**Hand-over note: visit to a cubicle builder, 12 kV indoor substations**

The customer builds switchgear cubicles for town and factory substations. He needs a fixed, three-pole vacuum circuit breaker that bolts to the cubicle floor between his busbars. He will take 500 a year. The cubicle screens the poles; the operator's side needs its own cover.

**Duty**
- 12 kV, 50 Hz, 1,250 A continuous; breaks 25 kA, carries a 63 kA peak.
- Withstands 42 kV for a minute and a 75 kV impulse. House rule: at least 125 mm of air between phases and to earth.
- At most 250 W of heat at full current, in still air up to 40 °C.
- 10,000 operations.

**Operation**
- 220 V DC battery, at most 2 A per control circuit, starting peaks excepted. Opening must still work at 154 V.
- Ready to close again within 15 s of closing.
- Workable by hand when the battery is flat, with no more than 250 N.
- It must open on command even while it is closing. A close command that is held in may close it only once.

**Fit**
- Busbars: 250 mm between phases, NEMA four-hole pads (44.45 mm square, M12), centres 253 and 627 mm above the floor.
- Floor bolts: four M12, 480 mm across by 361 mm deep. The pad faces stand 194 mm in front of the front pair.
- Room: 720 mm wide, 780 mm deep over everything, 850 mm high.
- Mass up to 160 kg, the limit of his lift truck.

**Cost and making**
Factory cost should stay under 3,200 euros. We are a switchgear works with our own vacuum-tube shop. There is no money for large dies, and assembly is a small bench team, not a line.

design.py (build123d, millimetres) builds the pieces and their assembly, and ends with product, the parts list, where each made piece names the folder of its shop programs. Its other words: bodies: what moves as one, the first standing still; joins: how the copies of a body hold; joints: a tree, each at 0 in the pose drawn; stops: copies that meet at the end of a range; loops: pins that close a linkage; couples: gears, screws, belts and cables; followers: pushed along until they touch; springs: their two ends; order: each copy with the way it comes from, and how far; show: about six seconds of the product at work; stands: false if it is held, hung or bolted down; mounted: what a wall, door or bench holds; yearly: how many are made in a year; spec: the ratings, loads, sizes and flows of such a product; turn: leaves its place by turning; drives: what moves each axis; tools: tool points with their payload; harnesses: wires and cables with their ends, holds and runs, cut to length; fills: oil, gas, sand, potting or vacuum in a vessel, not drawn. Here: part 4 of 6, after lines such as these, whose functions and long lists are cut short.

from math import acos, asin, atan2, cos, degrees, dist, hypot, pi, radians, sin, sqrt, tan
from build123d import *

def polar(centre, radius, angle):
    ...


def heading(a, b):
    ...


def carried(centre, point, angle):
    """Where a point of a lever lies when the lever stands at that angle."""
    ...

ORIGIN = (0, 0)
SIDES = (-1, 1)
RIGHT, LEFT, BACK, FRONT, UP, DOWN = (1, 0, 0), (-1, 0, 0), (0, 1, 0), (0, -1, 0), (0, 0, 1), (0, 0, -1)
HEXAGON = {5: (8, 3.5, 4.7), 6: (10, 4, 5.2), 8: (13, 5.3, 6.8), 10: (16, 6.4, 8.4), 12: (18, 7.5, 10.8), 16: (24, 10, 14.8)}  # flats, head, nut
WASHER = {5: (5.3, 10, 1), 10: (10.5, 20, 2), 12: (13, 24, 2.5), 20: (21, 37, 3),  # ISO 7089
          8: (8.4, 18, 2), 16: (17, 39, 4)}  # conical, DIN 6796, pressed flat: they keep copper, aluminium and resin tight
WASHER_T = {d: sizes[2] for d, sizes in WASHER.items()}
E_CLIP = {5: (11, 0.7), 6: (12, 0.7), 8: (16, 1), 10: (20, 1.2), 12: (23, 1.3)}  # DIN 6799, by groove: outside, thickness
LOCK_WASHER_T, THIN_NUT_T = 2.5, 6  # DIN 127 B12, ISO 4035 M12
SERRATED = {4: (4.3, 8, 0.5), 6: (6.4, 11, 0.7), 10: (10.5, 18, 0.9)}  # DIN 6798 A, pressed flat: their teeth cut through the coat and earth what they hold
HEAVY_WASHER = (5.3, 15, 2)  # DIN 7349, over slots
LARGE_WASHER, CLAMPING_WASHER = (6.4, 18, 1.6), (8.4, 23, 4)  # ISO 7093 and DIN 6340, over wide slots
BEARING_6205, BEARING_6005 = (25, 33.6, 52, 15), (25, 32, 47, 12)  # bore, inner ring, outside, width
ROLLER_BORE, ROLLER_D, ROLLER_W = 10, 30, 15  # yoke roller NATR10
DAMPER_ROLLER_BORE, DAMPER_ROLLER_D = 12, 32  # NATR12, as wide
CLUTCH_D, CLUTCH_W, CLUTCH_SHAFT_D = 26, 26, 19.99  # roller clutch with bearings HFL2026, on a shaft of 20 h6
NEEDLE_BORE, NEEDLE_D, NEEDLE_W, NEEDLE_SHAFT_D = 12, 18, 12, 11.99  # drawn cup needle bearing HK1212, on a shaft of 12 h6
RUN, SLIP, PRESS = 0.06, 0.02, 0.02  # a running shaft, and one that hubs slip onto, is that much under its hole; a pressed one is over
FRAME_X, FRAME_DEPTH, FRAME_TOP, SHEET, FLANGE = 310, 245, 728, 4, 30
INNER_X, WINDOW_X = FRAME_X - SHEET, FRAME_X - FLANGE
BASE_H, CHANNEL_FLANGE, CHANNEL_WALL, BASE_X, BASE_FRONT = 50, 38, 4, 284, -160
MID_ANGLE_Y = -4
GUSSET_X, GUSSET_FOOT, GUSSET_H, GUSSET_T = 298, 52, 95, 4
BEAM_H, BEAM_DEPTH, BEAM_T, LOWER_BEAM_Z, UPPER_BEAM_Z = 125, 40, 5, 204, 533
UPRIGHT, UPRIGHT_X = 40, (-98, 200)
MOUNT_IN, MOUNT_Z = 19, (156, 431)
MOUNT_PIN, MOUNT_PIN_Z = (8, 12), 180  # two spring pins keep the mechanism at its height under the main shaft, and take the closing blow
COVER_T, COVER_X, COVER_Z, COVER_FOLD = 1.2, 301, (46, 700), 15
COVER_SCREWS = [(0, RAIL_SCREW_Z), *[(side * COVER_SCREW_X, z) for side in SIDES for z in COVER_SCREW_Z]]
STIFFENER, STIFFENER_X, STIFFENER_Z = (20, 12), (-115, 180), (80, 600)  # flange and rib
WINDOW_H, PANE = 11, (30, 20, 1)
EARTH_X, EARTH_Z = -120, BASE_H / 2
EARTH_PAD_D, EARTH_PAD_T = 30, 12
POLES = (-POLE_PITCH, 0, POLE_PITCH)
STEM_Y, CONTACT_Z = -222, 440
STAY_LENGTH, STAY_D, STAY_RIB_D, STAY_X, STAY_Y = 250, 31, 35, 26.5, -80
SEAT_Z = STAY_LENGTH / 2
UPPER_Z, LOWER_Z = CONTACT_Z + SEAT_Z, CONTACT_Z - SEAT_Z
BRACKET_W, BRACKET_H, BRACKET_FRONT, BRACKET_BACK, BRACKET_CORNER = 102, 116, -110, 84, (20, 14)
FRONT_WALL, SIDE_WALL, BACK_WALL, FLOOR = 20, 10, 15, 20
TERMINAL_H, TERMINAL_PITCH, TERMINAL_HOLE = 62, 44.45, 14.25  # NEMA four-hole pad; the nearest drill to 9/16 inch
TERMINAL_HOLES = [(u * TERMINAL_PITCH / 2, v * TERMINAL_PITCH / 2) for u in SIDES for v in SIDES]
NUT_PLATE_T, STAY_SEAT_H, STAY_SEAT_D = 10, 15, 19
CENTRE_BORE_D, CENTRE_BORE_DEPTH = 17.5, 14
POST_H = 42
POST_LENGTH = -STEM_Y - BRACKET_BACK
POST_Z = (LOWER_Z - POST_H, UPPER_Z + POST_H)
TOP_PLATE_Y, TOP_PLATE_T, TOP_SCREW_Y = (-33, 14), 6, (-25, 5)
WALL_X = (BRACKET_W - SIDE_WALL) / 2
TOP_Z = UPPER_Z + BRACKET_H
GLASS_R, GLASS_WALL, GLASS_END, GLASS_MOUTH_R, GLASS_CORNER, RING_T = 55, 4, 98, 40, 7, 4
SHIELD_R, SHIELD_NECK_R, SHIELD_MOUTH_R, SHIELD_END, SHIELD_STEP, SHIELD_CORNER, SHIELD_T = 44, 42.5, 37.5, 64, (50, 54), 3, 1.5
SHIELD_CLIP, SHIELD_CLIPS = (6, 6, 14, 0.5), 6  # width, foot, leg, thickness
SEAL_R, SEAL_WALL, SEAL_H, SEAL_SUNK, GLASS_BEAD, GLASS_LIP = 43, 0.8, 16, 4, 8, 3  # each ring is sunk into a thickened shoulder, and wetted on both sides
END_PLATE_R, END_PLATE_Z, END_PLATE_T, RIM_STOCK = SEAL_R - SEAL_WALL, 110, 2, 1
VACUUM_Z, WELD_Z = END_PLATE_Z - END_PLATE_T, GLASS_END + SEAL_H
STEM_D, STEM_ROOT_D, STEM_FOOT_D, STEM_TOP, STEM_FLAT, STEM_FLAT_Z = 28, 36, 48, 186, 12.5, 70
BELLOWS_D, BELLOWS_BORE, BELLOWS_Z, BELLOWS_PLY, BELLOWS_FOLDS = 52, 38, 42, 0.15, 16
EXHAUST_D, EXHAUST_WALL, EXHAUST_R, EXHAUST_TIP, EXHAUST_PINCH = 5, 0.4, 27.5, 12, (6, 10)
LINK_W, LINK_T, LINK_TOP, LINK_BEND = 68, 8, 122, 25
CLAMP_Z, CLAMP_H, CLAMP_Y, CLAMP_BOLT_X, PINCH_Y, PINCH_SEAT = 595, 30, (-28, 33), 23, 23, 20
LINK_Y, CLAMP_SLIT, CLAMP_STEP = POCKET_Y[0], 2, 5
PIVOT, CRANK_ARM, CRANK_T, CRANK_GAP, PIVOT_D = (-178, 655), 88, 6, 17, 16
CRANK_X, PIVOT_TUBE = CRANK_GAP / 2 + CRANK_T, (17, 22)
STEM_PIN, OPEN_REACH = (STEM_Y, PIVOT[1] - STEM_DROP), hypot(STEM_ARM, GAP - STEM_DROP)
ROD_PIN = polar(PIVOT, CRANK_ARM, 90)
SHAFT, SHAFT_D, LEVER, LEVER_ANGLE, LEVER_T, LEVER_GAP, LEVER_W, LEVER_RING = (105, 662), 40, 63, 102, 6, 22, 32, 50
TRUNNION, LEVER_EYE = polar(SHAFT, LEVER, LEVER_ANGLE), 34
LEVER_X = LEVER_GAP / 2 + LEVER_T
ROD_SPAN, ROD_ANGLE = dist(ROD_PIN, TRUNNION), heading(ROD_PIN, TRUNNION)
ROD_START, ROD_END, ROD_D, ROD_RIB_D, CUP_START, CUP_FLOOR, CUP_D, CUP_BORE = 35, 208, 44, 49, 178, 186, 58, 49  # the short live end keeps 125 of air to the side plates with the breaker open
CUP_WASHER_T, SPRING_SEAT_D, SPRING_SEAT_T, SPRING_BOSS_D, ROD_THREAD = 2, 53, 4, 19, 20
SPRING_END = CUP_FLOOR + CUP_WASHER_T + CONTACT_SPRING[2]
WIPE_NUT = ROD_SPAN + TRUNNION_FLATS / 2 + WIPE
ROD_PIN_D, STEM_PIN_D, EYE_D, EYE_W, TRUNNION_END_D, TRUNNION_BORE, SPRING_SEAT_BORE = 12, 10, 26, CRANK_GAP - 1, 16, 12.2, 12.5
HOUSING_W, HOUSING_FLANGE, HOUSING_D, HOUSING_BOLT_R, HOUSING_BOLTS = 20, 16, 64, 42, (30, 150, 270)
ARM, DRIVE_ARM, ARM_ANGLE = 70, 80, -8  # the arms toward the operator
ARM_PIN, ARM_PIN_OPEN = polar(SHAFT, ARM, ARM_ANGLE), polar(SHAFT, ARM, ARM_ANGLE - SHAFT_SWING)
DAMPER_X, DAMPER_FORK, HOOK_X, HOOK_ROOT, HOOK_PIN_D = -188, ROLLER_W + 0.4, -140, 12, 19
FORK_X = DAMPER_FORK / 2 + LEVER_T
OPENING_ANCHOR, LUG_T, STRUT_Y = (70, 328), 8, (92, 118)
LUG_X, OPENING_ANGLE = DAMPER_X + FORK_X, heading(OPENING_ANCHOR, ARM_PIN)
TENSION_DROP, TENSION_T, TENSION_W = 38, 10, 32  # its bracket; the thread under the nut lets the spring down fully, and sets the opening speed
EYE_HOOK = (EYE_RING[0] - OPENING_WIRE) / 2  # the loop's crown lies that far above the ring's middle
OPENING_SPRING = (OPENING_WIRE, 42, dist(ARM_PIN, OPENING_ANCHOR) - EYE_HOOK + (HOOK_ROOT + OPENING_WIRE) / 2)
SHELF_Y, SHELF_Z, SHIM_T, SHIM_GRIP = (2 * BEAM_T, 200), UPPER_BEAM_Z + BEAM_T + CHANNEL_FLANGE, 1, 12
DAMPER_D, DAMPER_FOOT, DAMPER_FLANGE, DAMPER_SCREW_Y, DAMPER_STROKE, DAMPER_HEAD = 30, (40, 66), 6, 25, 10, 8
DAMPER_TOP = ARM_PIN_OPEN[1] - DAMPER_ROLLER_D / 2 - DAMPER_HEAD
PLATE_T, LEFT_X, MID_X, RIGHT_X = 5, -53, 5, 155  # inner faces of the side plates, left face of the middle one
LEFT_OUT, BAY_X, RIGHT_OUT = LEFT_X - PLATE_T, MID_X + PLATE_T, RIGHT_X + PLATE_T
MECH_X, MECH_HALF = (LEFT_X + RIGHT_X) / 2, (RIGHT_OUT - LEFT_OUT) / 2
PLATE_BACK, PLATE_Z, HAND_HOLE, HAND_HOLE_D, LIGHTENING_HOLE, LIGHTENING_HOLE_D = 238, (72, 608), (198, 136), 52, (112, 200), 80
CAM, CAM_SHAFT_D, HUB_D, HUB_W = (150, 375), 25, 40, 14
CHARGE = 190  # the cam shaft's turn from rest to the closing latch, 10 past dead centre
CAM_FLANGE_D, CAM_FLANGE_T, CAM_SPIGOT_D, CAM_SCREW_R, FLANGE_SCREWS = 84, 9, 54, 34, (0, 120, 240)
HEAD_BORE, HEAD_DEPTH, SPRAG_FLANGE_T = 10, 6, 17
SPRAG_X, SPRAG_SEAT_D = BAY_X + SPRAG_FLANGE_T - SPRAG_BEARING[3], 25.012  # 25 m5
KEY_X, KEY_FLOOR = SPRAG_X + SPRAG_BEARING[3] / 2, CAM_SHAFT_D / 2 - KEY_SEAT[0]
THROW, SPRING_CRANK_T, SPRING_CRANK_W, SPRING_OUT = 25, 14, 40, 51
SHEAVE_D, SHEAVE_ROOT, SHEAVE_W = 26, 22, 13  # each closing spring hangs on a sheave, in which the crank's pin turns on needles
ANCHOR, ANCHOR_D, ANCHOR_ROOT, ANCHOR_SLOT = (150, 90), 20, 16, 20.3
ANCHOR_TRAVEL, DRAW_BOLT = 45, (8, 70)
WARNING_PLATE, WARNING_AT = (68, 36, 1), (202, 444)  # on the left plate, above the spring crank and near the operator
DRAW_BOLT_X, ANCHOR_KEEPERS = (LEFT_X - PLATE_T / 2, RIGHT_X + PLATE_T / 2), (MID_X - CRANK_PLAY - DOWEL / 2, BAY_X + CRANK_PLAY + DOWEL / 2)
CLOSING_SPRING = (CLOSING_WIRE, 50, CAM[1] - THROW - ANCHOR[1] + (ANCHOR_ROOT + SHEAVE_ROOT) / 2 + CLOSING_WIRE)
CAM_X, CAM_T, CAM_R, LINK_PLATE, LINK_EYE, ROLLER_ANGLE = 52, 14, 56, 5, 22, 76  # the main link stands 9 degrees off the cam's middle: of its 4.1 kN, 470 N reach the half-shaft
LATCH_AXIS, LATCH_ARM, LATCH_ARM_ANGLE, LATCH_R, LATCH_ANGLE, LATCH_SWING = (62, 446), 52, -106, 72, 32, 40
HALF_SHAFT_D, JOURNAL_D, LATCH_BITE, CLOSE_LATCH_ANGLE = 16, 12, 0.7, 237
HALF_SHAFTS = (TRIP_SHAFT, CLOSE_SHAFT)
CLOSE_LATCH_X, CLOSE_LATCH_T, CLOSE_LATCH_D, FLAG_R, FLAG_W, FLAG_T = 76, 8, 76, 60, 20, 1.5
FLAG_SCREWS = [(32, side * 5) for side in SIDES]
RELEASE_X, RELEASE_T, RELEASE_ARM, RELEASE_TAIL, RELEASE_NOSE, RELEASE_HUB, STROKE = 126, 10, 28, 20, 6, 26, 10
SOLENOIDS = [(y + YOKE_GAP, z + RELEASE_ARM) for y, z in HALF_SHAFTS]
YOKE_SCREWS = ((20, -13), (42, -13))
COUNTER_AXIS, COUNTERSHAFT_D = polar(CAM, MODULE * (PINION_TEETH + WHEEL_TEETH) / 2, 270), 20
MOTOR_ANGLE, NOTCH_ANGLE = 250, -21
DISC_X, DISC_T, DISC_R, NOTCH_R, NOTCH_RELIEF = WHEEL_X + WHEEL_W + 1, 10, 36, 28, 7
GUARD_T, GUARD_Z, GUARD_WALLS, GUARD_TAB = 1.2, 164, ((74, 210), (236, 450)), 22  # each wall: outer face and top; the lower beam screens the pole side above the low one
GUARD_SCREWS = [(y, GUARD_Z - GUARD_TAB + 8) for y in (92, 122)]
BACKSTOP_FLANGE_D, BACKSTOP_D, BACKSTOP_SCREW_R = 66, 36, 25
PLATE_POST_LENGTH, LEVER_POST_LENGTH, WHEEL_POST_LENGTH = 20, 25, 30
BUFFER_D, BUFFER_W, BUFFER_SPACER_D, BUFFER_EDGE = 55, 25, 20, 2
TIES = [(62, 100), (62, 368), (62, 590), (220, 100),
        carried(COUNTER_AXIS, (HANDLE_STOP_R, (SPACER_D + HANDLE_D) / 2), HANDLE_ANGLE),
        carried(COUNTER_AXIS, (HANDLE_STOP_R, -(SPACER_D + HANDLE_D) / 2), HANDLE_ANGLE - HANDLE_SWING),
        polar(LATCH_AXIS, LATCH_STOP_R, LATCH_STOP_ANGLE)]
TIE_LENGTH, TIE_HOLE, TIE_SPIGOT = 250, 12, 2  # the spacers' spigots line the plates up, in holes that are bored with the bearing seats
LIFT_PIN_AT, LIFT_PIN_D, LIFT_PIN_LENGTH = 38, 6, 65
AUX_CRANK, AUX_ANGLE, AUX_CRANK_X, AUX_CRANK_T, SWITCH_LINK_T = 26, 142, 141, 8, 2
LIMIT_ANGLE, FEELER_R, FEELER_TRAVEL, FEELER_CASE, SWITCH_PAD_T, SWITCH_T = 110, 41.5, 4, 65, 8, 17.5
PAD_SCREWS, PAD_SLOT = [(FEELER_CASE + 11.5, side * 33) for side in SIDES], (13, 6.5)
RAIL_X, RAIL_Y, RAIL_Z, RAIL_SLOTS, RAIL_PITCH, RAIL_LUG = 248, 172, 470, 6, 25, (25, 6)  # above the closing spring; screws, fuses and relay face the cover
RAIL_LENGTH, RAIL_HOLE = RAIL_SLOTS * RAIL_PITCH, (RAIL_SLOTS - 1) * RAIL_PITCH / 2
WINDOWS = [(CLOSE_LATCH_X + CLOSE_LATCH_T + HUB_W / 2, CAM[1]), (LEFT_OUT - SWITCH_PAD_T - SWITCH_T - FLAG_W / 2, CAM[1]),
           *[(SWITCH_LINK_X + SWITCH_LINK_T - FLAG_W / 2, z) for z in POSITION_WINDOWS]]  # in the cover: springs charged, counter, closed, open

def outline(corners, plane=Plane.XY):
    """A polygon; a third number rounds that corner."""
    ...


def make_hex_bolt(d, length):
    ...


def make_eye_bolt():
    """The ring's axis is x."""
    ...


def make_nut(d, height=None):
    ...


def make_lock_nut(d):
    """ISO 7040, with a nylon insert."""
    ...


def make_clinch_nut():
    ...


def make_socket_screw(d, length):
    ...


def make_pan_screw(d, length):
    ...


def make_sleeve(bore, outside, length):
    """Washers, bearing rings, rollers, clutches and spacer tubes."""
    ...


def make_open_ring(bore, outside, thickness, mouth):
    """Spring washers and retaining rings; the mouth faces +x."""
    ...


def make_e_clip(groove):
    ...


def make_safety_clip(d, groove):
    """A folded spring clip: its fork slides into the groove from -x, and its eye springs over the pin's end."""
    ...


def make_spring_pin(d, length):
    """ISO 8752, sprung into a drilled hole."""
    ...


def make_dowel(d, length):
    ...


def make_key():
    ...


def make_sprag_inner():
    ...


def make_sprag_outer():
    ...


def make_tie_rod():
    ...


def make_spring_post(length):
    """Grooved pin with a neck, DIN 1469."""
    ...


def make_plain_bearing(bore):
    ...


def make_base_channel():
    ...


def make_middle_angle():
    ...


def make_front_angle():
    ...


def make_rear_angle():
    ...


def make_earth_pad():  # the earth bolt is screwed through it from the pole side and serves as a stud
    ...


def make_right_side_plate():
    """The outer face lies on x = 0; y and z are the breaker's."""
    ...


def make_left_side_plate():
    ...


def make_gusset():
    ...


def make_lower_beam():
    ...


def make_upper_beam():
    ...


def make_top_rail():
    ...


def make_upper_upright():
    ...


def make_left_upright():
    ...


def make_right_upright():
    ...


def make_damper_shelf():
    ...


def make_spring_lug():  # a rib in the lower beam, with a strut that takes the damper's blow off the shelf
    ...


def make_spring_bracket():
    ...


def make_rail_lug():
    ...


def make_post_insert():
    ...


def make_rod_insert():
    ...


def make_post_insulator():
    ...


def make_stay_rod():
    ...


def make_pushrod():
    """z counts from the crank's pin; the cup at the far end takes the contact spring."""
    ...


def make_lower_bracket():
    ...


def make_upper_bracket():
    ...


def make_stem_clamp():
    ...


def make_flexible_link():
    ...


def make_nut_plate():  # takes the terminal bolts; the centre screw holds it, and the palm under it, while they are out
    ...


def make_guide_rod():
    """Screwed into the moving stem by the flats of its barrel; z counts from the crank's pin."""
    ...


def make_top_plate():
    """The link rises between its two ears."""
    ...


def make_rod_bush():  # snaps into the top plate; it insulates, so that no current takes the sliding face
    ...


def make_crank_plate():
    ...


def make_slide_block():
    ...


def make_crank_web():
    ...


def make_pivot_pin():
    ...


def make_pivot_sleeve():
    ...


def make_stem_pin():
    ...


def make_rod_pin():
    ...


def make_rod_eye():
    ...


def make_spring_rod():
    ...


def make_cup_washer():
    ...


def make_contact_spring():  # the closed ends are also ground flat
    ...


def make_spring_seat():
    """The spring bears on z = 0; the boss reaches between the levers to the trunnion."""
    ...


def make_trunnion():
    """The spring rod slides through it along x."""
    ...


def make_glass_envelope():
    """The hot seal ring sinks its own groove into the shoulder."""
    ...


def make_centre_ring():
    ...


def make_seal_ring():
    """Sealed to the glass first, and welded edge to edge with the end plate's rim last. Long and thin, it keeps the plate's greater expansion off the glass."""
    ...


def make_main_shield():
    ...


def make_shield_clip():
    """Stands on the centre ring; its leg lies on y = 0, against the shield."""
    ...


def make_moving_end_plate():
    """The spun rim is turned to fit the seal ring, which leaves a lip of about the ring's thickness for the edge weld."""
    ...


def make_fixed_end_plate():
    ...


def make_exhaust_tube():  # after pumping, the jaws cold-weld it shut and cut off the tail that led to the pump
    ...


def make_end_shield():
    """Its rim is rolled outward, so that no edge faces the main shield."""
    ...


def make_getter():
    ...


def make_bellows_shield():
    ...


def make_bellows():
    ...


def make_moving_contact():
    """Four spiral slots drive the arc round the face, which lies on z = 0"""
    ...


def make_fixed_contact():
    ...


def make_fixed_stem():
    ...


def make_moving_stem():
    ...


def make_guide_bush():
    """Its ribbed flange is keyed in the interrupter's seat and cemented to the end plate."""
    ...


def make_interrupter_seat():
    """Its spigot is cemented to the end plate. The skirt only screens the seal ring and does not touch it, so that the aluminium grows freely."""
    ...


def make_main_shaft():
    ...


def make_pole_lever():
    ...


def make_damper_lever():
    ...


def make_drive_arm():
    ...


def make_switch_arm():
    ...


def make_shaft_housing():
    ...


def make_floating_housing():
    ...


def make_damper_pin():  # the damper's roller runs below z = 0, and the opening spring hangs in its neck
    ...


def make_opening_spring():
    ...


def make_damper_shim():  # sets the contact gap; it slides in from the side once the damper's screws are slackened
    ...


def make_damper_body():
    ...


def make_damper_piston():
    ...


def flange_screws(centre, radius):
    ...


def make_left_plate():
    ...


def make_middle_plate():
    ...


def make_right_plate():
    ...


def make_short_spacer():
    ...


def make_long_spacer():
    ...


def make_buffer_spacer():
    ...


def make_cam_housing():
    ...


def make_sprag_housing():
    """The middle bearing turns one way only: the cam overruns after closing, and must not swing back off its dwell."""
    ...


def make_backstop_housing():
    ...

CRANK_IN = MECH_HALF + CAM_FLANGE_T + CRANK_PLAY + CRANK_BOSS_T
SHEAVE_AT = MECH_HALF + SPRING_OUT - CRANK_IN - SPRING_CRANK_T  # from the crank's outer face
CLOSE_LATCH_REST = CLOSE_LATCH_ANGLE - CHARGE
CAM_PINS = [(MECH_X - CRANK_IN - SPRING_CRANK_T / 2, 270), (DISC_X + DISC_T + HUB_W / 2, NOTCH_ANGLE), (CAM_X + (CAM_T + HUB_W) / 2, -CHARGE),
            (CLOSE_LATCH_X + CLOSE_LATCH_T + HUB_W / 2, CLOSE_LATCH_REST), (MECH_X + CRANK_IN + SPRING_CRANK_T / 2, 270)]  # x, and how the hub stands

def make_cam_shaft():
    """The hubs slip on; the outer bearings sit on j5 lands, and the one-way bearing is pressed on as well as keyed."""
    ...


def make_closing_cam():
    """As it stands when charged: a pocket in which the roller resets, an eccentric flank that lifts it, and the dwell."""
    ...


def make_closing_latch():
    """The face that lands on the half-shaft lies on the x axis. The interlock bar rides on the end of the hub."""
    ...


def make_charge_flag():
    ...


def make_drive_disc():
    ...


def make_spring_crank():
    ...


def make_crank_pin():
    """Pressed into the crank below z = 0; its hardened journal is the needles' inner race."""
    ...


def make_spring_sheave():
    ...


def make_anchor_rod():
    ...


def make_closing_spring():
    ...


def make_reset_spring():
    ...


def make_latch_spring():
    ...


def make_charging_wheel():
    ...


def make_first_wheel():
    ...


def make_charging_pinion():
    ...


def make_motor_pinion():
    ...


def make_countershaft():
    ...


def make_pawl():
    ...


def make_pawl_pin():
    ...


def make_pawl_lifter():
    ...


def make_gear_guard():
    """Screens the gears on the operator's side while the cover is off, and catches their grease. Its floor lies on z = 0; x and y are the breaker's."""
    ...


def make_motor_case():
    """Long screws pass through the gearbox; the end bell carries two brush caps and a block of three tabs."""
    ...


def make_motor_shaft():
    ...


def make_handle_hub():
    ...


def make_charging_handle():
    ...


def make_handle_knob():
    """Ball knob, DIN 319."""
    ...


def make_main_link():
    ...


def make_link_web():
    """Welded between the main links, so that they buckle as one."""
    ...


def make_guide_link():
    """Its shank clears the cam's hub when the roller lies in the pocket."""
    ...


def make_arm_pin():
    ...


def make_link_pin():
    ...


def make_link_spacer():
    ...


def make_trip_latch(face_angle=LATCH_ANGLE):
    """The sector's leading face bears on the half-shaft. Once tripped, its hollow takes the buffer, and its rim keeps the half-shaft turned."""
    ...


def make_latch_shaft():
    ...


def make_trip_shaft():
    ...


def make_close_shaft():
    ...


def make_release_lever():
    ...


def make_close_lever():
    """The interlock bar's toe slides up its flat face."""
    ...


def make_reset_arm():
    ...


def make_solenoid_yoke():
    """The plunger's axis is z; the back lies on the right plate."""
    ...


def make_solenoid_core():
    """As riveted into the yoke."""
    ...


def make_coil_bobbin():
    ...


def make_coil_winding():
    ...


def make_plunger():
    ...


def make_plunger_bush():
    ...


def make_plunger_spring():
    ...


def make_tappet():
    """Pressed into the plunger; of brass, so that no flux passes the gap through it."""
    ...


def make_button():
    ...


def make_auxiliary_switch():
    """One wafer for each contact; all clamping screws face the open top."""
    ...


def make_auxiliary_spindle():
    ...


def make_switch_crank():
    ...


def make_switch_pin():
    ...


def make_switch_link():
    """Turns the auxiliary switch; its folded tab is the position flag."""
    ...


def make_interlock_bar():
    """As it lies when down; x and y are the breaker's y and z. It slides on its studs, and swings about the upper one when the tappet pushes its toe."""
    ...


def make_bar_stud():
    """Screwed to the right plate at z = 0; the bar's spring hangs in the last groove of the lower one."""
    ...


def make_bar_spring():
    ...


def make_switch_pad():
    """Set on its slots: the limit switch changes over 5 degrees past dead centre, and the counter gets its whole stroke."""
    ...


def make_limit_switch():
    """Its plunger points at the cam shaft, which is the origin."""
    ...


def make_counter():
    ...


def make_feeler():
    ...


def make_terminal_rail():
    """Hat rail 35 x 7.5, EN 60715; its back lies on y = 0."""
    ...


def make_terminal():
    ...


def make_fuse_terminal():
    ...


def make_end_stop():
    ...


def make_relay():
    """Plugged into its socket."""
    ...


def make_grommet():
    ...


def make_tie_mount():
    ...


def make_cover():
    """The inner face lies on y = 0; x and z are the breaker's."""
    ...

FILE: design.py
def make_cover_stiffener():
    """Its flange lies on z = 0 and is spot-welded to the cover."""
    (flange, rib), t = STIFFENER, COVER_T
    with BuildPart() as stiffener:
        extrude(outline([(0, rib), (0, 0, 2 * t), (flange, 0), (flange, t), (t, t, t), (t, rib)], Plane.XZ), (STIFFENER_Z[1] - STIFFENER_Z[0]) / 2, both=True)
    return stiffener.part


def make_window_pane():
    with BuildPart() as pane:
        with BuildSketch():
            RectangleRounded(*PANE[:2], 3)
        extrude(amount=PANE[2])
    return pane.part


def make_warning_plate():
    with BuildPart() as plate:
        with BuildSketch():
            RectangleRounded(*WARNING_PLATE[:2], 3)
        extrude(amount=WARNING_PLATE[2])
    return plate.part


# ================================================================ places
def across(x, point, angle=0, way=1):
    """On an axis along x: the piece's z points along it (way -1: against it), and its x stands at the angle."""
    return Location(Plane((x, *point), (0, *polar(ORIGIN, 1, angle)), (way, 0, 0)))


def facing(at, way, x_way=RIGHT):
    return Location(Plane(at, x_way, way))


def radial(x, point, angle, start=0, x_way=RIGHT):
    """The piece's z runs from the point at that angle."""
    return facing((x, *polar(point, start, angle)), toward(angle), x_way)


def toward(angle):
    return 0, *polar(ORIGIN, 1, angle)


def hooked(x, a, b, spring, past=None):
    """A tension spring between a and b. Its first hook reaches that far past a, or else as far as the other does past b."""
    past = (spring[2] - dist(a, b)) / 2 if past is None else past
    return radial(x, a, heading(a, b), -past, toward(heading(a, b) + 90))


def in_bottles(*heights, inward=False):
    """On each interrupter's axis, pointing away from the contacts or toward them."""
    return [facing((x, STEM_Y, CONTACT_Z + z), UP if (z >= 0) != inward else DOWN) for x in POLES for z in heights]


def clips(x, half_grip, point, angle=90):
    return [across(x + side * half_grip, point, angle, side) for side in SIDES]


PLATE_FACES = ((LEFT_OUT, -1), (RIGHT_OUT, 1))
CRANK_PIN = polar(CAM, THROW, 270)

if __name__ == "__main__":
    base_channel, front_angle, middle_angle, rear_angle, earth_pad = make_base_channel(), make_front_angle(), make_middle_angle(), make_rear_angle(), make_earth_pad()
    left_side_plate, right_side_plate, gusset, top_rail = make_left_side_plate(), make_right_side_plate(), make_gusset(), make_top_rail()
    lower_beam, upper_beam, upper_upright, left_upright, right_upright = make_lower_beam(), make_upper_beam(), make_upper_upright(), make_left_upright(), make_right_upright()
    damper_shelf, spring_lug, rail_lug, cover = make_damper_shelf(), make_spring_lug(), make_rail_lug(), make_cover()
    cover_stiffener, window_pane, clinch_nut, fuse_terminal = make_cover_stiffener(), make_window_pane(), make_clinch_nut(), make_fuse_terminal()
    warning_plate = make_warning_plate()
    reset_spring, latch_buffer, heavy_washer = make_reset_spring(), make_sleeve(BUFFER_SPACER_D + RUN, BUFFER_D, BUFFER_W), make_sleeve(*HEAVY_WASHER)
    post_insulator, post_insert, stay_rod, pushrod, rod_insert = make_post_insulator(), make_post_insert(), make_stay_rod(), make_pushrod(), make_rod_insert()
    lower_bracket, upper_bracket, stem_clamp, flexible_link = make_lower_bracket(), make_upper_bracket(), make_stem_clamp(), make_flexible_link()
    slide_block, nut_plate, rod_bush = make_slide_block(), make_nut_plate(), make_rod_bush()
    guide_rod, top_plate, crank_plate, crank_web, pivot_pin, pivot_sleeve = make_guide_rod(), make_top_plate(), make_crank_plate(), make_crank_web(), make_pivot_pin(), make_pivot_sleeve()
    stem_pin, rod_pin, rod_eye, spring_rod, cup_washer = make_stem_pin(), make_rod_pin(), make_rod_eye(), make_spring_rod(), make_cup_washer()
    contact_spring, spring_seat, trunnion = make_contact_spring(), make_spring_seat(), make_trunnion()
    glass_envelope, centre_ring, seal_ring, getter = make_glass_envelope(), make_centre_ring(), make_seal_ring(), make_getter()
    main_shield, shield_clip, end_shield = make_main_shield(), make_shield_clip(), make_end_shield()
    fixed_end_plate, moving_end_plate, exhaust_tube, bellows, bellows_shield = make_fixed_end_plate(), make_moving_end_plate(), make_exhaust_tube(), make_bellows(), make_bellows_shield()
    fixed_stem, moving_stem, fixed_contact, moving_contact = make_fixed_stem(), make_moving_stem(), make_fixed_contact(), make_moving_contact()
    guide_bush, interrupter_seat = make_guide_bush(), make_interrupter_seat()
    main_shaft, pole_lever, damper_lever, drive_arm, switch_arm, shaft_housing = make_main_shaft(), make_pole_lever(), make_damper_lever(), make_drive_arm(), make_switch_arm(), make_shaft_housing()
    floating_housing, damper_pin, opening_spring, spring_bracket, eye_bolt = make_floating_housing(), make_damper_pin(), make_opening_spring(), make_spring_bracket(), make_eye_bolt()
    damper_shim, damper_body, damper_piston, damper_roller = make_damper_shim(), make_damper_body(), make_damper_piston(), make_sleeve(DAMPER_ROLLER_BORE, DAMPER_ROLLER_D, ROLLER_W)
    left_plate, middle_plate, right_plate, short_spacer, long_spacer, tie_rod = make_left_plate(), make_middle_plate(), make_right_plate(), make_short_spacer(), make_long_spacer(), make_tie_rod()
    cam_housing, sprag_housing, backstop_housing = make_cam_housing(), make_sprag_housing(), make_backstop_housing()
    sprag_inner, sprag_outer, key = make_sprag_inner(), make_sprag_outer(), make_key()
    latch_bush, countershaft_bush, wheel_bush = make_plain_bearing(JOURNAL_D), make_plain_bearing(COUNTERSHAFT_D), make_plain_bearing(CAM_SHAFT_D)
    cam_shaft, closing_cam, closing_latch, charge_flag, drive_disc = make_cam_shaft(), make_closing_cam(), make_closing_latch(), make_charge_flag(), make_drive_disc()
    spring_crank, crank_pin, anchor_rod, closing_spring, latch_spring = make_spring_crank(), make_crank_pin(), make_anchor_rod(), make_closing_spring(), make_latch_spring()
    spring_sheave, needle_bearing = make_spring_sheave(), make_sleeve(NEEDLE_BORE, NEEDLE_D, NEEDLE_W)
    charging_wheel, first_wheel, charging_pinion, motor_pinion, countershaft = make_charging_wheel(), make_first_wheel(), make_charging_pinion(), make_motor_pinion(), make_countershaft()
    pawl, pawl_pin, pawl_lifter, motor_case, motor_shaft = make_pawl(), make_pawl_pin(), make_pawl_lifter(), make_motor_case(), make_motor_shaft()
    handle_hub, charging_handle, handle_knob, gear_guard = make_handle_hub(), make_charging_handle(), make_handle_knob(), make_gear_guard()
    main_link, link_web, guide_link, arm_pin, link_pin, link_spacer = make_main_link(), make_link_web(), make_guide_link(), make_arm_pin(), make_link_pin(), make_link_spacer()
    trip_latch, latch_shaft, trip_shaft, close_shaft, release_lever, reset_arm = make_trip_latch(), make_latch_shaft(), make_trip_shaft(), make_close_shaft(), make_release_lever(), make_reset_arm()

    solenoid_yoke, solenoid_core, coil_bobbin, coil_winding = make_solenoid_yoke(), make_solenoid_core(), make_coil_bobbin(), make_coil_winding()
    plunger, plunger_bush, plunger_spring, tappet, button = make_plunger(), make_plunger_bush(), make_plunger_spring(), make_tappet(), make_button()
    buffer_spacer, close_lever, bar_spring = make_buffer_spacer(), make_close_lever(), make_bar_spring()
    large_washer, clamping_washer = make_sleeve(*LARGE_WASHER), make_sleeve(*CLAMPING_WASHER)
    auxiliary_switch, auxiliary_spindle, switch_crank, switch_pin, switch_link = make_auxiliary_switch(), make_auxiliary_spindle(), make_switch_crank(), make_switch_pin(), make_switch_link()
    interlock_bar, bar_stud, switch_pad, limit_switch, counter, feeler = make_interlock_bar(), make_bar_stud(), make_switch_pad(), make_limit_switch(), make_counter(), make_feeler()
    terminal_rail, terminal, end_stop, relay, grommet, tie_mount = make_terminal_rail(), make_terminal(), make_end_stop(), make_relay(), make_grommet(), make_tie_mount()

    bolt = {size: make_hex_bolt(*size) for size in ((5, 16), (5, 20), (8, 25), DRAW_BOLT, (10, 25), (12, 25), (12, 40), (12, 55), (16, 30), (16, 40), (16, 80))}
    socket_screw = {size: make_socket_screw(*size) for size in ((4, 8), (4, 10), (4, 25), (5, 8), (5, 12), (5, 16), (5, 50), (6, 20), (8, 55), (10, 25), (12, 35))}
    nut, lock_nut = {d: make_nut(d) for d in (8, 10, 12)}, {d: make_lock_nut(d) for d in (6, 8, 10)}
    serrated_washer = {d: make_sleeve(*sizes) for d, sizes in SERRATED.items()}
    washer = {d: make_sleeve(*sizes) for d, sizes in WASHER.items()}
    e_clip = {groove: make_e_clip(groove) for groove in E_CLIP}
    rod_pin_clip, trunnion_clip = make_safety_clip(ROD_PIN_D, 10), make_safety_clip(TRUNNION_END_D, 12)
    dowel = {size: make_dowel(*size) for size in ((4, 26), (LIFT_PIN_D, LIFT_PIN_LENGTH))}
    spring_pin = {size: make_spring_pin(*size) for size in ((3, 16), (4, 26), (5, 28), MOUNT_PIN, (8, 40))}
    thin_nut, cover_screw = make_nut(12, THIN_NUT_T), make_pan_screw(6, 12)
    spring_post, lever_post, wheel_post = [make_spring_post(length) for length in (PLATE_POST_LENGTH, LEVER_POST_LENGTH, WHEEL_POST_LENGTH)]
    lock_washer = make_open_ring(12.2, 21.1, LOCK_WASHER_T, 1)
    main_inner, main_outer, cam_inner, cam_outer = [make_sleeve(*sizes) for bore, inner, outside, width in (BEARING_6205, BEARING_6005) for sizes in ((bore, inner, width), (inner + 0.5, outside, width))]
    roller, roller_clutch = make_sleeve(ROLLER_BORE, ROLLER_D, ROLLER_W), make_sleeve(COUNTERSHAFT_D, CLUTCH_D, CLUTCH_W)

    # Places that several pieces share; a screw's seat has its z pointing out of the work
    posts = [facing((x, 0, z), FRONT) for x in POLES for z in POST_Z]
    stays = [Pos(x + side * STAY_X, STEM_Y + STAY_Y, CONTACT_Z) for x in POLES for side in SIDES]
    lowers, uppers = [facing((x, STEM_Y, LOWER_Z), DOWN, LEFT) for x in POLES], [Pos(x, STEM_Y, UPPER_Z) for x in POLES]
    halves = [facing((x, STEM_Y, CONTACT_Z), way) for x in POLES for way in (DOWN, UP)]
    rods = [radial(x, ROD_PIN, ROD_ANGLE) for x in POLES]
    terminal_seats = [bracket * facing((x, BRACKET_FRONT, TERMINAL_H + z), FRONT) for bracket in lowers + uppers for x, z in TERMINAL_HOLES]
    post_seats = [facing((x, BEAM_T, z), BACK) for x in POLES for z in POST_Z]
    bracket_seats = [bracket * facing((0, BRACKET_BACK - BACK_WALL, POST_H), FRONT) for bracket in lowers + uppers]
    clamp_seats = [facing((x + side * CLAMP_BOLT_X, STEM_Y + CLAMP_Y[0] - LINK_T, CLAMP_Z + CLAMP_H / 2), FRONT) for x in POLES for side in SIDES]
    pinch_seats = [clips(x, PINCH_SEAT, (STEM_Y + PINCH_Y, CLAMP_Z + CLAMP_H / 2)) for x in POLES]
    top_seats = [Pos(x + side * WALL_X, STEM_Y + y, TOP_Z + TOP_PLATE_T) for x in POLES for side in SIDES for y in TOP_SCREW_Y]
    housing_seats = [across(side * FRAME_X, polar(SHAFT, HOUSING_BOLT_R, angle), 0, side) for side in SIDES for angle in HOUSING_BOLTS]
    tension_seats = [radial(HOOK_X, OPENING_ANCHOR, OPENING_ANGLE, -TENSION_DROP), radial(HOOK_X, OPENING_ANCHOR, OPENING_ANGLE + 180, TENSION_DROP + TENSION_T)]
    mount_seats = [facing((x - side * MOUNT_IN, UPRIGHT - SHEET, z), FRONT) for side, x in zip(SIDES, UPRIGHT_X) for z in MOUNT_Z]
    mount_backs = [seat * facing((0, 0, -SHEET - PLATE_T), DOWN) for seat in mount_seats]
    draw_seats = [facing((x, ANCHOR[0], PLATE_Z[0]), DOWN) for x in DRAW_BOLT_X]
    tie_seats = [across(x, tie, 0, way) for x, way in PLATE_FACES for tie in TIES]
    yoke_seats = [across(RIGHT_OUT, carried(place, screw, 0)) for place in SOLENOIDS for screw in YOKE_SCREWS]
    guard_seats = [across(LEFT_X + GUARD_T, screw) for screw in GUARD_SCREWS]
    cover_seats = [facing((x, FRAME_DEPTH + COVER_T, z), BACK) for x, z in COVER_SCREWS]
    earth_seat = facing((EARTH_X, FRAME_DEPTH - BASE_H + SHEET + EARTH_PAD_T, EARTH_Z), BACK)
    main_bearings = [across(side * (INNER_X - HOUSING_W), SHAFT, 0, side) for side in SIDES]
    cam_housings = [across(x, CAM, 0, way) for x, way in PLATE_FACES]
    crank_pins = clips(MECH_X, CRANK_IN + SPRING_CRANK_T, CRANK_PIN, 180)
    solenoids = [facing((RELEASE_X, *place), BACK) for place in SOLENOIDS]
    feeler_pads = [across(LEFT_OUT, CAM, 0, -1), across(RIGHT_OUT, CAM, LIMIT_ANGLE)]
    pad_seats = [place * Pos(*screw, SWITCH_PAD_T) for place in feeler_pads for screw in PAD_SCREWS]
    feeler_place = facing((FEELER_R, 0, SWITCH_PAD_T + SWITCH_T / 2), RIGHT, UP)
    rail = Pos(RAIL_X, RAIL_Y, RAIL_Z)
    on_washer = {d: Pos(0, 0, t) for d, t in WASHER_T.items()}
    on_serrated = {d: Pos(0, 0, t) for d, (*_, t) in SERRATED.items()}
    on_lock_washer = Pos(0, 0, WASHER_T[12] + LOCK_WASHER_T)

    assembly = Compound(children=[
        *[facing((side * BASE_X, (BASE_FRONT + FRAME_DEPTH) / 2, BASE_H / 2), BACK, (0, 0, side)) * base_channel for side in SIDES],  # Base channel
        facing((0, BASE_FRONT + BASE_H, 0), UP, LEFT) * front_angle,  # Front angle-1
        facing((0, MID_ANGLE_Y + BASE_H, BASE_H), DOWN) * middle_angle,  # Middle angle-1
        Pos(0, FRAME_DEPTH - BASE_H, 0) * rear_angle,  # Rear angle-1
        Pos(-FRAME_X, 0, 0) * left_side_plate,  # Left side plate-1
        Pos(FRAME_X, 0, 0) * right_side_plate,  # Right side plate-1
        *[across(side * GUSSET_X - GUSSET_T / 2, (0, BASE_H)) * gusset for side in SIDES],  # Gusset
        Pos(0, 0, LOWER_BEAM_Z) * lower_beam,  # Lower beam-1
        Pos(0, 0, UPPER_BEAM_Z) * upper_beam,  # Upper beam-1
        Pos(0, FRAME_DEPTH, FRAME_TOP) * top_rail,  # Top rail-1
        facing((UPRIGHT_X[0], UPRIGHT, LOWER_BEAM_Z), DOWN) * left_upright,  # Left upright-1
        facing((UPRIGHT_X[1], UPRIGHT, BASE_H), UP, LEFT) * right_upright,  # Right upright-1
        facing((UPRIGHT_X[0], UPRIGHT, UPPER_BEAM_Z), DOWN) * upper_upright,  # Upper upright-1
        facing((UPRIGHT_X[1], UPRIGHT, LOWER_BEAM_Z + BEAM_H), UP, LEFT) * upper_upright,  # Upper upright-2
        facing((DAMPER_X, SHELF_Y[0], SHELF_Z), BACK) * damper_shelf,  # Damper shelf-1
        across(LUG_X - LUG_T, ORIGIN) * spring_lug,  # Spring lug-1
        tension_seats[0] * Pos(0, 0, -TENSION_T) * spring_bracket,  # Spring bracket-1
        *[rail * facing((0, 0, side * RAIL_HOLE), FRONT) * rail_lug for side in SIDES],  # Rail lug
        earth_seat * Pos(0, 0, -EARTH_PAD_T) * earth_pad,  # Earth pad-1
        earth_seat * washer[12],  # Earth washer-1
        earth_seat * on_washer[12] * lock_washer,  # Earth lock washer-1
        earth_seat * on_lock_washer * nut[12],  # Earth nut-1
        earth_seat * facing((0, 0, -EARTH_PAD_T - SHEET), DOWN) * bolt[12, 40],  # Earth bolt-1
        Pos(0, FRAME_DEPTH, 0) * cover,  # Cover-1
        *[facing((x, FRAME_DEPTH, sum(STIFFENER_Z) / 2), FRONT, (side, 0, 0)) * cover_stiffener for side, x in zip(SIDES, STIFFENER_X)],  # Cover stiffener
        *[facing((x, FRAME_DEPTH, z), FRONT) * window_pane for x, z in WINDOWS],  # Window pane
        *[seat * facing((0, 0, -COVER_T - SHEET), DOWN) * clinch_nut for seat in cover_seats],  # Cover nut
        *[seat * serrated_washer[6] for seat in cover_seats],  # Cover washer
        *[seat * on_serrated[6] * cover_screw for seat in cover_seats],  # Cover screw

        *[post * post_insulator for post in posts],  # Post insulator
        *[post * end * post_insert for post in posts for end in (Pos(0, 0, 0), facing((0, 0, POST_LENGTH), DOWN))],  # Post insert
        *[seat * washer[16] for seat in post_seats],  # Post washer
        *[seat * on_washer[16] * bolt[16, 30] for seat in post_seats],  # Post bolt
        *[place * lower_bracket for place in lowers],  # Lower bracket
        *[place * upper_bracket for place in uppers],  # Upper bracket
        *[seat * washer[16] for seat in bracket_seats],  # Bracket washer
        *[seat * on_washer[16] * bolt[16, 40] for seat in bracket_seats],  # Bracket bolt
        *[seat * washer[12] for seat in terminal_seats],  # Terminal washer
        *[seat * on_washer[12] * lock_washer for seat in terminal_seats],  # Terminal lock washer
        *[seat * on_lock_washer * bolt[12, 55] for seat in terminal_seats],  # Terminal bolt
        *[place * facing((0, BRACKET_FRONT + CENTRE_BORE_DEPTH, TERMINAL_H), FRONT) * socket_screw[10, 25] for place in lowers + uppers],  # Centre screw
        *[place * facing((0, y, TERMINAL_H), BACK) * nut_plate for places, y in ((lowers, LINK_Y), (uppers, LINK_Y + LINK_T)) for place in places],  # Nut plate
        *[place * Pos(0, 0, FLOOR) * washer[16] for place in lowers],  # Stem washer
        *[place * Pos(0, 0, FLOOR) * on_washer[16] * bolt[16, 80] for place in lowers],  # Stem bolt
        *[stay * stay_rod for stay in stays],  # Stay rod
        *[stay * facing((0, 0, side * SEAT_Z), (0, 0, -side)) * rod_insert for stay in stays for side in SIDES],  # Stay insert
        *[place * Pos(side * STAY_X, STAY_Y, STAY_SEAT_H) * socket_screw[12, 35] for place in lowers + uppers for side in SIDES],  # Stay screw

        *[half * glass_envelope for half in halves],  # Glass envelope
        *[half * Pos(0, 0, GLASS_END - SEAL_SUNK) * seal_ring for half in halves],  # Seal ring
        *[place * main_shield for place in in_bottles(0)],  # Main shield
        *[place * Rot(0, 0, angle) * Pos(0, SHIELD_R, 0) * shield_clip for place in in_bottles(RING_T / 2) for angle in range(0, 360, 360 // SHIELD_CLIPS)],  # Shield clip
        *[half * interrupter_seat for half in halves],  # Interrupter seat
        *[place * centre_ring for place in in_bottles(-RING_T / 2, inward=True)],  # Centre ring
        *[place * fixed_end_plate for place in in_bottles(-VACUUM_Z)],  # Fixed end plate
        *[place * Pos(EXHAUST_R, 0, 0) * exhaust_tube for place in in_bottles(-END_PLATE_Z, inward=True)],  # Exhaust tube
        *[place * moving_end_plate for place in in_bottles(VACUUM_Z)],  # Moving end plate
        *[place * end_shield for place in in_bottles(-VACUUM_Z, VACUUM_Z, inward=True)],  # End shield
        *[place * Pos(0, -25, 0) * getter for place in in_bottles(-VACUUM_Z, inward=True)],  # Getter
        *[place * fixed_stem for place in in_bottles(0)],  # Fixed stem
        *[place * fixed_contact for place in in_bottles(0)],  # Fixed contact
        *[place * moving_contact for place in in_bottles(0)],  # Moving contact
        *[place * moving_stem for place in in_bottles(0)],  # Moving stem
        *[place * bellows_shield for place in in_bottles(BELLOWS_Z - 1)],  # Bellows shield
        *[place * bellows for place in in_bottles(BELLOWS_Z)],  # Bellows
        *[place * guide_bush for place in in_bottles(END_PLATE_Z)],  # Guide bush

        *[Pos(x, STEM_Y, CLAMP_Z) * stem_clamp for x in POLES],  # Stem clamp
        *[seat * washer[8] for seats in pinch_seats for seat in seats],  # Pinch washer
        *[seat * on_washer[8] * socket_screw[8, 55] for _, seat in pinch_seats],  # Pinch screw
        *[seat * on_washer[8] * nut[8] for seat, _ in pinch_seats],  # Pinch nut
        *[place * flexible_link for place in uppers],  # Flexible link
        *[seat * washer[8] for seat in clamp_seats],  # Clamp washer
        *[seat * on_washer[8] * bolt[8, 25] for seat in clamp_seats],  # Clamp bolt
        *[Pos(x, *STEM_PIN) * guide_rod for x in POLES],  # Guide rod
        *[place * thin_nut for place in in_bottles(STEM_TOP)],  # Stem locknut
        *[across(x, STEM_PIN) * stem_pin for x in POLES],  # Stem pin
        *[place * slide_block for x in POLES for place in clips(x, CRANK_GAP / 2, STEM_PIN, 0)],  # Slide block
        *[place * e_clip[8] for x in POLES for place in clips(x, CRANK_X + 0.2, STEM_PIN, 270)],  # Stem pin clip
        *[Pos(x, STEM_Y, TOP_Z) * top_plate for x in POLES],  # Top plate
        *[Pos(x, STEM_Y, TOP_Z) * rod_bush for x in POLES],  # Rod bush
        *[seat * washer[5] for seat in top_seats],  # Top plate washer
        *[seat * on_washer[5] * bolt[5, 16] for seat in top_seats],  # Top plate screw
        *[across(x + offset, PIVOT) * crank_plate for x in POLES for offset in (-CRANK_X, CRANK_GAP / 2)],  # Crank plate
        *[facing((x, PIVOT[0] - 3, PIVOT[1]), FRONT) * crank_web for x in POLES],  # Crank web
        *[across(x, PIVOT) * pivot_pin for x in POLES],  # Pivot pin
        *[place * pivot_sleeve for x in POLES for place in clips(x, CRANK_X + 0.2, PIVOT)],  # Pivot sleeve
        *[Pos(x + side * WALL_X, PIVOT[0], PIVOT[1] + (PIVOT_D - RUN) / 2 + 20) * bolt[5, 20] for x in POLES for side in SIDES],  # Pivot lock screw
        *[across(x, ROD_PIN) * rod_pin for x in POLES],  # Rod pin
        *[place * rod_pin_clip for x in POLES for place in clips(x, CRANK_X + 0.2, ROD_PIN, 270)],  # Rod pin clip

        *[rod * pushrod for rod in rods],  # Pushrod
        *[rod * end * rod_insert for rod in rods for end in (Pos(0, 0, ROD_START), facing((0, 0, CUP_FLOOR), DOWN))],  # Pushrod insert
        *[rod * rod_eye for rod in rods],  # Rod eye
        *[rod * facing((0, 0, ROD_START), DOWN) * washer[12] for rod in rods],  # Eye washer
        *[rod * facing((0, 0, ROD_START), DOWN) * on_washer[12] * nut[12] for rod in rods],  # Eye locknut
        *[rod * spring_rod for rod in rods],  # Spring rod
        *[rod * Pos(0, 0, CUP_FLOOR) * cup_washer for rod in rods],  # Cup washer
        *[rod * Pos(0, 0, CUP_FLOOR + CUP_WASHER_T) * thin_nut for rod in rods],  # Rod locknut
        *[rod * Pos(0, 0, CUP_FLOOR + CUP_WASHER_T) * contact_spring for rod in rods],  # Contact spring
        *[rod * Pos(0, 0, SPRING_END) * spring_seat for rod in rods],  # Spring seat
        *[across(x, TRUNNION, ROD_ANGLE) * trunnion for x in POLES],  # Trunnion
        *[place * trunnion_clip for x in POLES for place in clips(x, LEVER_X + 0.2, TRUNNION, LEVER_ANGLE + 180)],  # Trunnion clip
        *[rod * Pos(0, 0, WIPE_NUT) * Rot(0, 0, 30) * nut[12] for rod in rods],  # Wipe nut
        *[rod * Pos(0, 0, WIPE_NUT + HEXAGON[12][2]) * Rot(0, 0, 30) * thin_nut for rod in rods],  # Wipe locknut

        across(0, SHAFT) * main_shaft,  # Main shaft-1
        *[across(x + offset, SHAFT, LEVER_ANGLE) * pole_lever for x in POLES for offset in (-LEVER_X, LEVER_GAP / 2)],  # Pole lever
        *[across(DAMPER_X + offset, SHAFT, ARM_ANGLE) * damper_lever for offset in (-FORK_X, DAMPER_FORK / 2)],  # Damper lever
        across(CAM_X - ROLLER_W / 2, SHAFT, ARM_ANGLE) * drive_arm,  # Drive arm-1
        across(AUX_CRANK_X, SHAFT, ARM_ANGLE) * switch_arm,  # Switch arm-1
        across(-INNER_X, SHAFT) * floating_housing,  # Floating housing-1
        across(INNER_X, SHAFT, 180, -1) * shaft_housing,  # Shaft housing-1
        *[place * main_inner for place in main_bearings],  # Main bearing inner
        *[place * main_outer for place in main_bearings],  # Main bearing outer
        *[seat * washer[12] for seat in housing_seats],  # Housing washer
        *[seat * on_washer[12] * lock_washer for seat in housing_seats],  # Housing lock washer
        *[seat * on_lock_washer * bolt[12, 25] for seat in housing_seats],  # Housing bolt
        across(LUG_X, ARM_PIN) * damper_pin,  # Damper pin-1
        across(DAMPER_X - ROLLER_W / 2, ARM_PIN) * damper_roller,  # Damper roller-1
        across(DAMPER_X - FORK_X - 0.2, ARM_PIN, 270, -1) * e_clip[10],  # Damper pin clip-1
        radial(HOOK_X, OPENING_ANCHOR, OPENING_ANGLE, x_way=toward(OPENING_ANGLE + 90)) * eye_bolt,  # Tension bolt-1
        *[seat * washer[10] for seat in tension_seats],  # Tension washer
        *[seat * on_washer[10] * nut[10] for seat in tension_seats],  # Tension nut
        hooked(HOOK_X, OPENING_ANCHOR, ARM_PIN, OPENING_SPRING, -EYE_HOOK) * opening_spring,  # Opening spring-1
        Pos(DAMPER_X, ARM_PIN_OPEN[0], SHELF_Z) * damper_shim,  # Damper shim-1
        Pos(DAMPER_X, ARM_PIN_OPEN[0], SHELF_Z + SHIM_T) * damper_body,  # Damper body-1
        Pos(DAMPER_X, ARM_PIN_OPEN[0], DAMPER_TOP + DAMPER_STROKE) * damper_piston,  # Damper piston-1
        *[Pos(DAMPER_X, ARM_PIN_OPEN[0] + side * DAMPER_SCREW_Y, SHELF_Z + SHIM_T + DAMPER_FLANGE) * socket_screw[6, 20] for side in SIDES],  # Damper screw
        *[facing((DAMPER_X, ARM_PIN_OPEN[0] + side * DAMPER_SCREW_Y, SHELF_Z - CHANNEL_WALL), DOWN) * lock_nut[6] for side in SIDES],  # Damper nut

        across(LEFT_X, CAM) * left_plate,  # Left plate-1
        across(LEFT_OUT, WARNING_AT, 180, -1) * warning_plate,  # Warning plate-1
        across(MID_X, CAM) * middle_plate,  # Middle plate-1
        across(RIGHT_X, CAM) * right_plate,  # Right plate-1
        *[seat * serrated_washer[10] for seat in mount_seats + mount_backs],  # Mount washer
        *[seat * on_serrated[10] * bolt[10, 25] for seat in mount_seats],  # Mount bolt
        *[seat * on_serrated[10] * lock_nut[10] for seat in mount_backs],  # Mount nut
        *[facing((x - side * MOUNT_IN, UPRIGHT - SHEET - 1.5, MOUNT_PIN_Z), BACK) * spring_pin[MOUNT_PIN] for side, x in zip(SIDES, UPRIGHT_X)],  # Mount pin
        *[across(LEFT_X, tie) * short_spacer for tie in TIES],  # Short spacer
        *[across(BAY_X, tie) * long_spacer for tie in TIES[:-1]],  # Long spacer
        across(BAY_X, TIES[-1]) * buffer_spacer,  # Buffer spacer-1
        *[across(MECH_X + TIE_LENGTH / 2, tie) * tie_rod for tie in TIES],  # Tie rod
        *[seat * washer[8] for seat in tie_seats],  # Tie washer
        *[seat * on_washer[8] * lock_nut[8] for seat in tie_seats],  # Tie nut
        across(CAM_X - BUFFER_W / 2, TIES[-1]) * latch_buffer,  # Latch buffer-1
        *[place * cam_housing for place in cam_housings],  # Cam housing
        *[place * Pos(0, 0, CAM_FLANGE_T - BEARING_6005[3]) * cam_inner for place in cam_housings],  # Cam bearing inner
        *[place * Pos(0, 0, CAM_FLANGE_T - BEARING_6005[3]) * cam_outer for place in cam_housings],  # Cam bearing outer
        *[place * Pos(*screw, CAM_FLANGE_T - HEAD_DEPTH) * socket_screw[5, 8] for place in cam_housings for screw in flange_screws(ORIGIN, CAM_SCREW_R)],  # Cam housing screw
        across(BAY_X, CAM) * sprag_housing,  # Sprag housing-1
        across(SPRAG_X, CAM) * sprag_inner,  # Sprag bearing inner-1
        across(SPRAG_X, CAM) * sprag_outer,  # Sprag bearing outer-1
        *[across(BAY_X + SPRAG_FLANGE_T - HEAD_DEPTH, screw) * socket_screw[5, 16] for screw in flange_screws(CAM, CAM_SCREW_R)],  # Sprag housing screw
        across(RIGHT_OUT, COUNTER_AXIS) * backstop_housing,  # Backstop housing-1
        across(RIGHT_X, COUNTER_AXIS) * roller_clutch,  # Backstop-1
        *[across(RIGHT_OUT + CAM_FLANGE_T - HEAD_DEPTH, screw) * socket_screw[5, 8] for screw in flange_screws(COUNTER_AXIS, BACKSTOP_SCREW_R)],  # Backstop screw
        *[across(x, axis, 0, way) * latch_bush for x, way in ((BAY_X, -1), (RIGHT_X, 1)) for axis in (*HALF_SHAFTS, LATCH_AXIS)],  # Latch bush
        *[across(x, COUNTER_AXIS, 0, way) * countershaft_bush for x, way in ((LEFT_X, -1), (MID_X, 1))],  # Countershaft bush

        across(MECH_X, CAM) * cam_shaft,  # Cam shaft-1
        radial(KEY_X, CAM, 0, KEY_FLOOR) * key,  # Cam shaft key-1
        across(CAM_X - CAM_T / 2, CAM, -CHARGE) * closing_cam,  # Closing cam-1
        across(CLOSE_LATCH_X, CAM, CLOSE_LATCH_REST) * closing_latch,  # Closing latch-1
        across(CLOSE_LATCH_X + CLOSE_LATCH_T, CAM, -CHARGE) * charge_flag,  # Charge flag-1
        *[across(CLOSE_LATCH_X + CLOSE_LATCH_T + FLAG_T, carried(CAM, screw, -CHARGE)) * socket_screw[4, 8] for screw in FLAG_SCREWS],  # Flag screw
        across(DISC_X, CAM, NOTCH_ANGLE) * drive_disc,  # Drive disc-1
        *[across(MECH_X + side * CRANK_IN, CAM, 270, side) * spring_crank for side in SIDES],  # Spring crank
        *[place * crank_pin for place in crank_pins],  # Crank pin
        *[place * Pos(0, 0, SHEAVE_AT) * spring_sheave for place in crank_pins],  # Spring sheave
        *[place * Pos(0, 0, SHEAVE_AT - NEEDLE_W / 2) * needle_bearing for place in crank_pins],  # Sheave bearing
        *[place * Pos(0, 0, SHEAVE_AT + SHEAVE_W / 2 + 0.2) * e_clip[10] for place in crank_pins],  # Sheave clip
        *[radial(x, CAM, angle + 90, -20) * spring_pin[8, 40] for x, angle in CAM_PINS],  # Cam shaft pin
        across(MECH_X, ANCHOR) * anchor_rod,  # Anchor rod-1
        *[radial(x, ANCHOR, 0, -13) * dowel[4, 26] for x in ANCHOR_KEEPERS],  # Anchor keeper
        *[seat * clamping_washer for seat in draw_seats],  # Draw washer
        *[seat * Pos(0, 0, CLAMPING_WASHER[2]) * bolt[DRAW_BOLT] for seat in draw_seats],  # Draw bolt

        *[hooked(x + way * SPRING_OUT, ANCHOR, CRANK_PIN, CLOSING_SPRING, (ANCHOR_ROOT + CLOSING_SPRING[0]) / 2) * closing_spring for x, way in PLATE_FACES],  # Closing spring
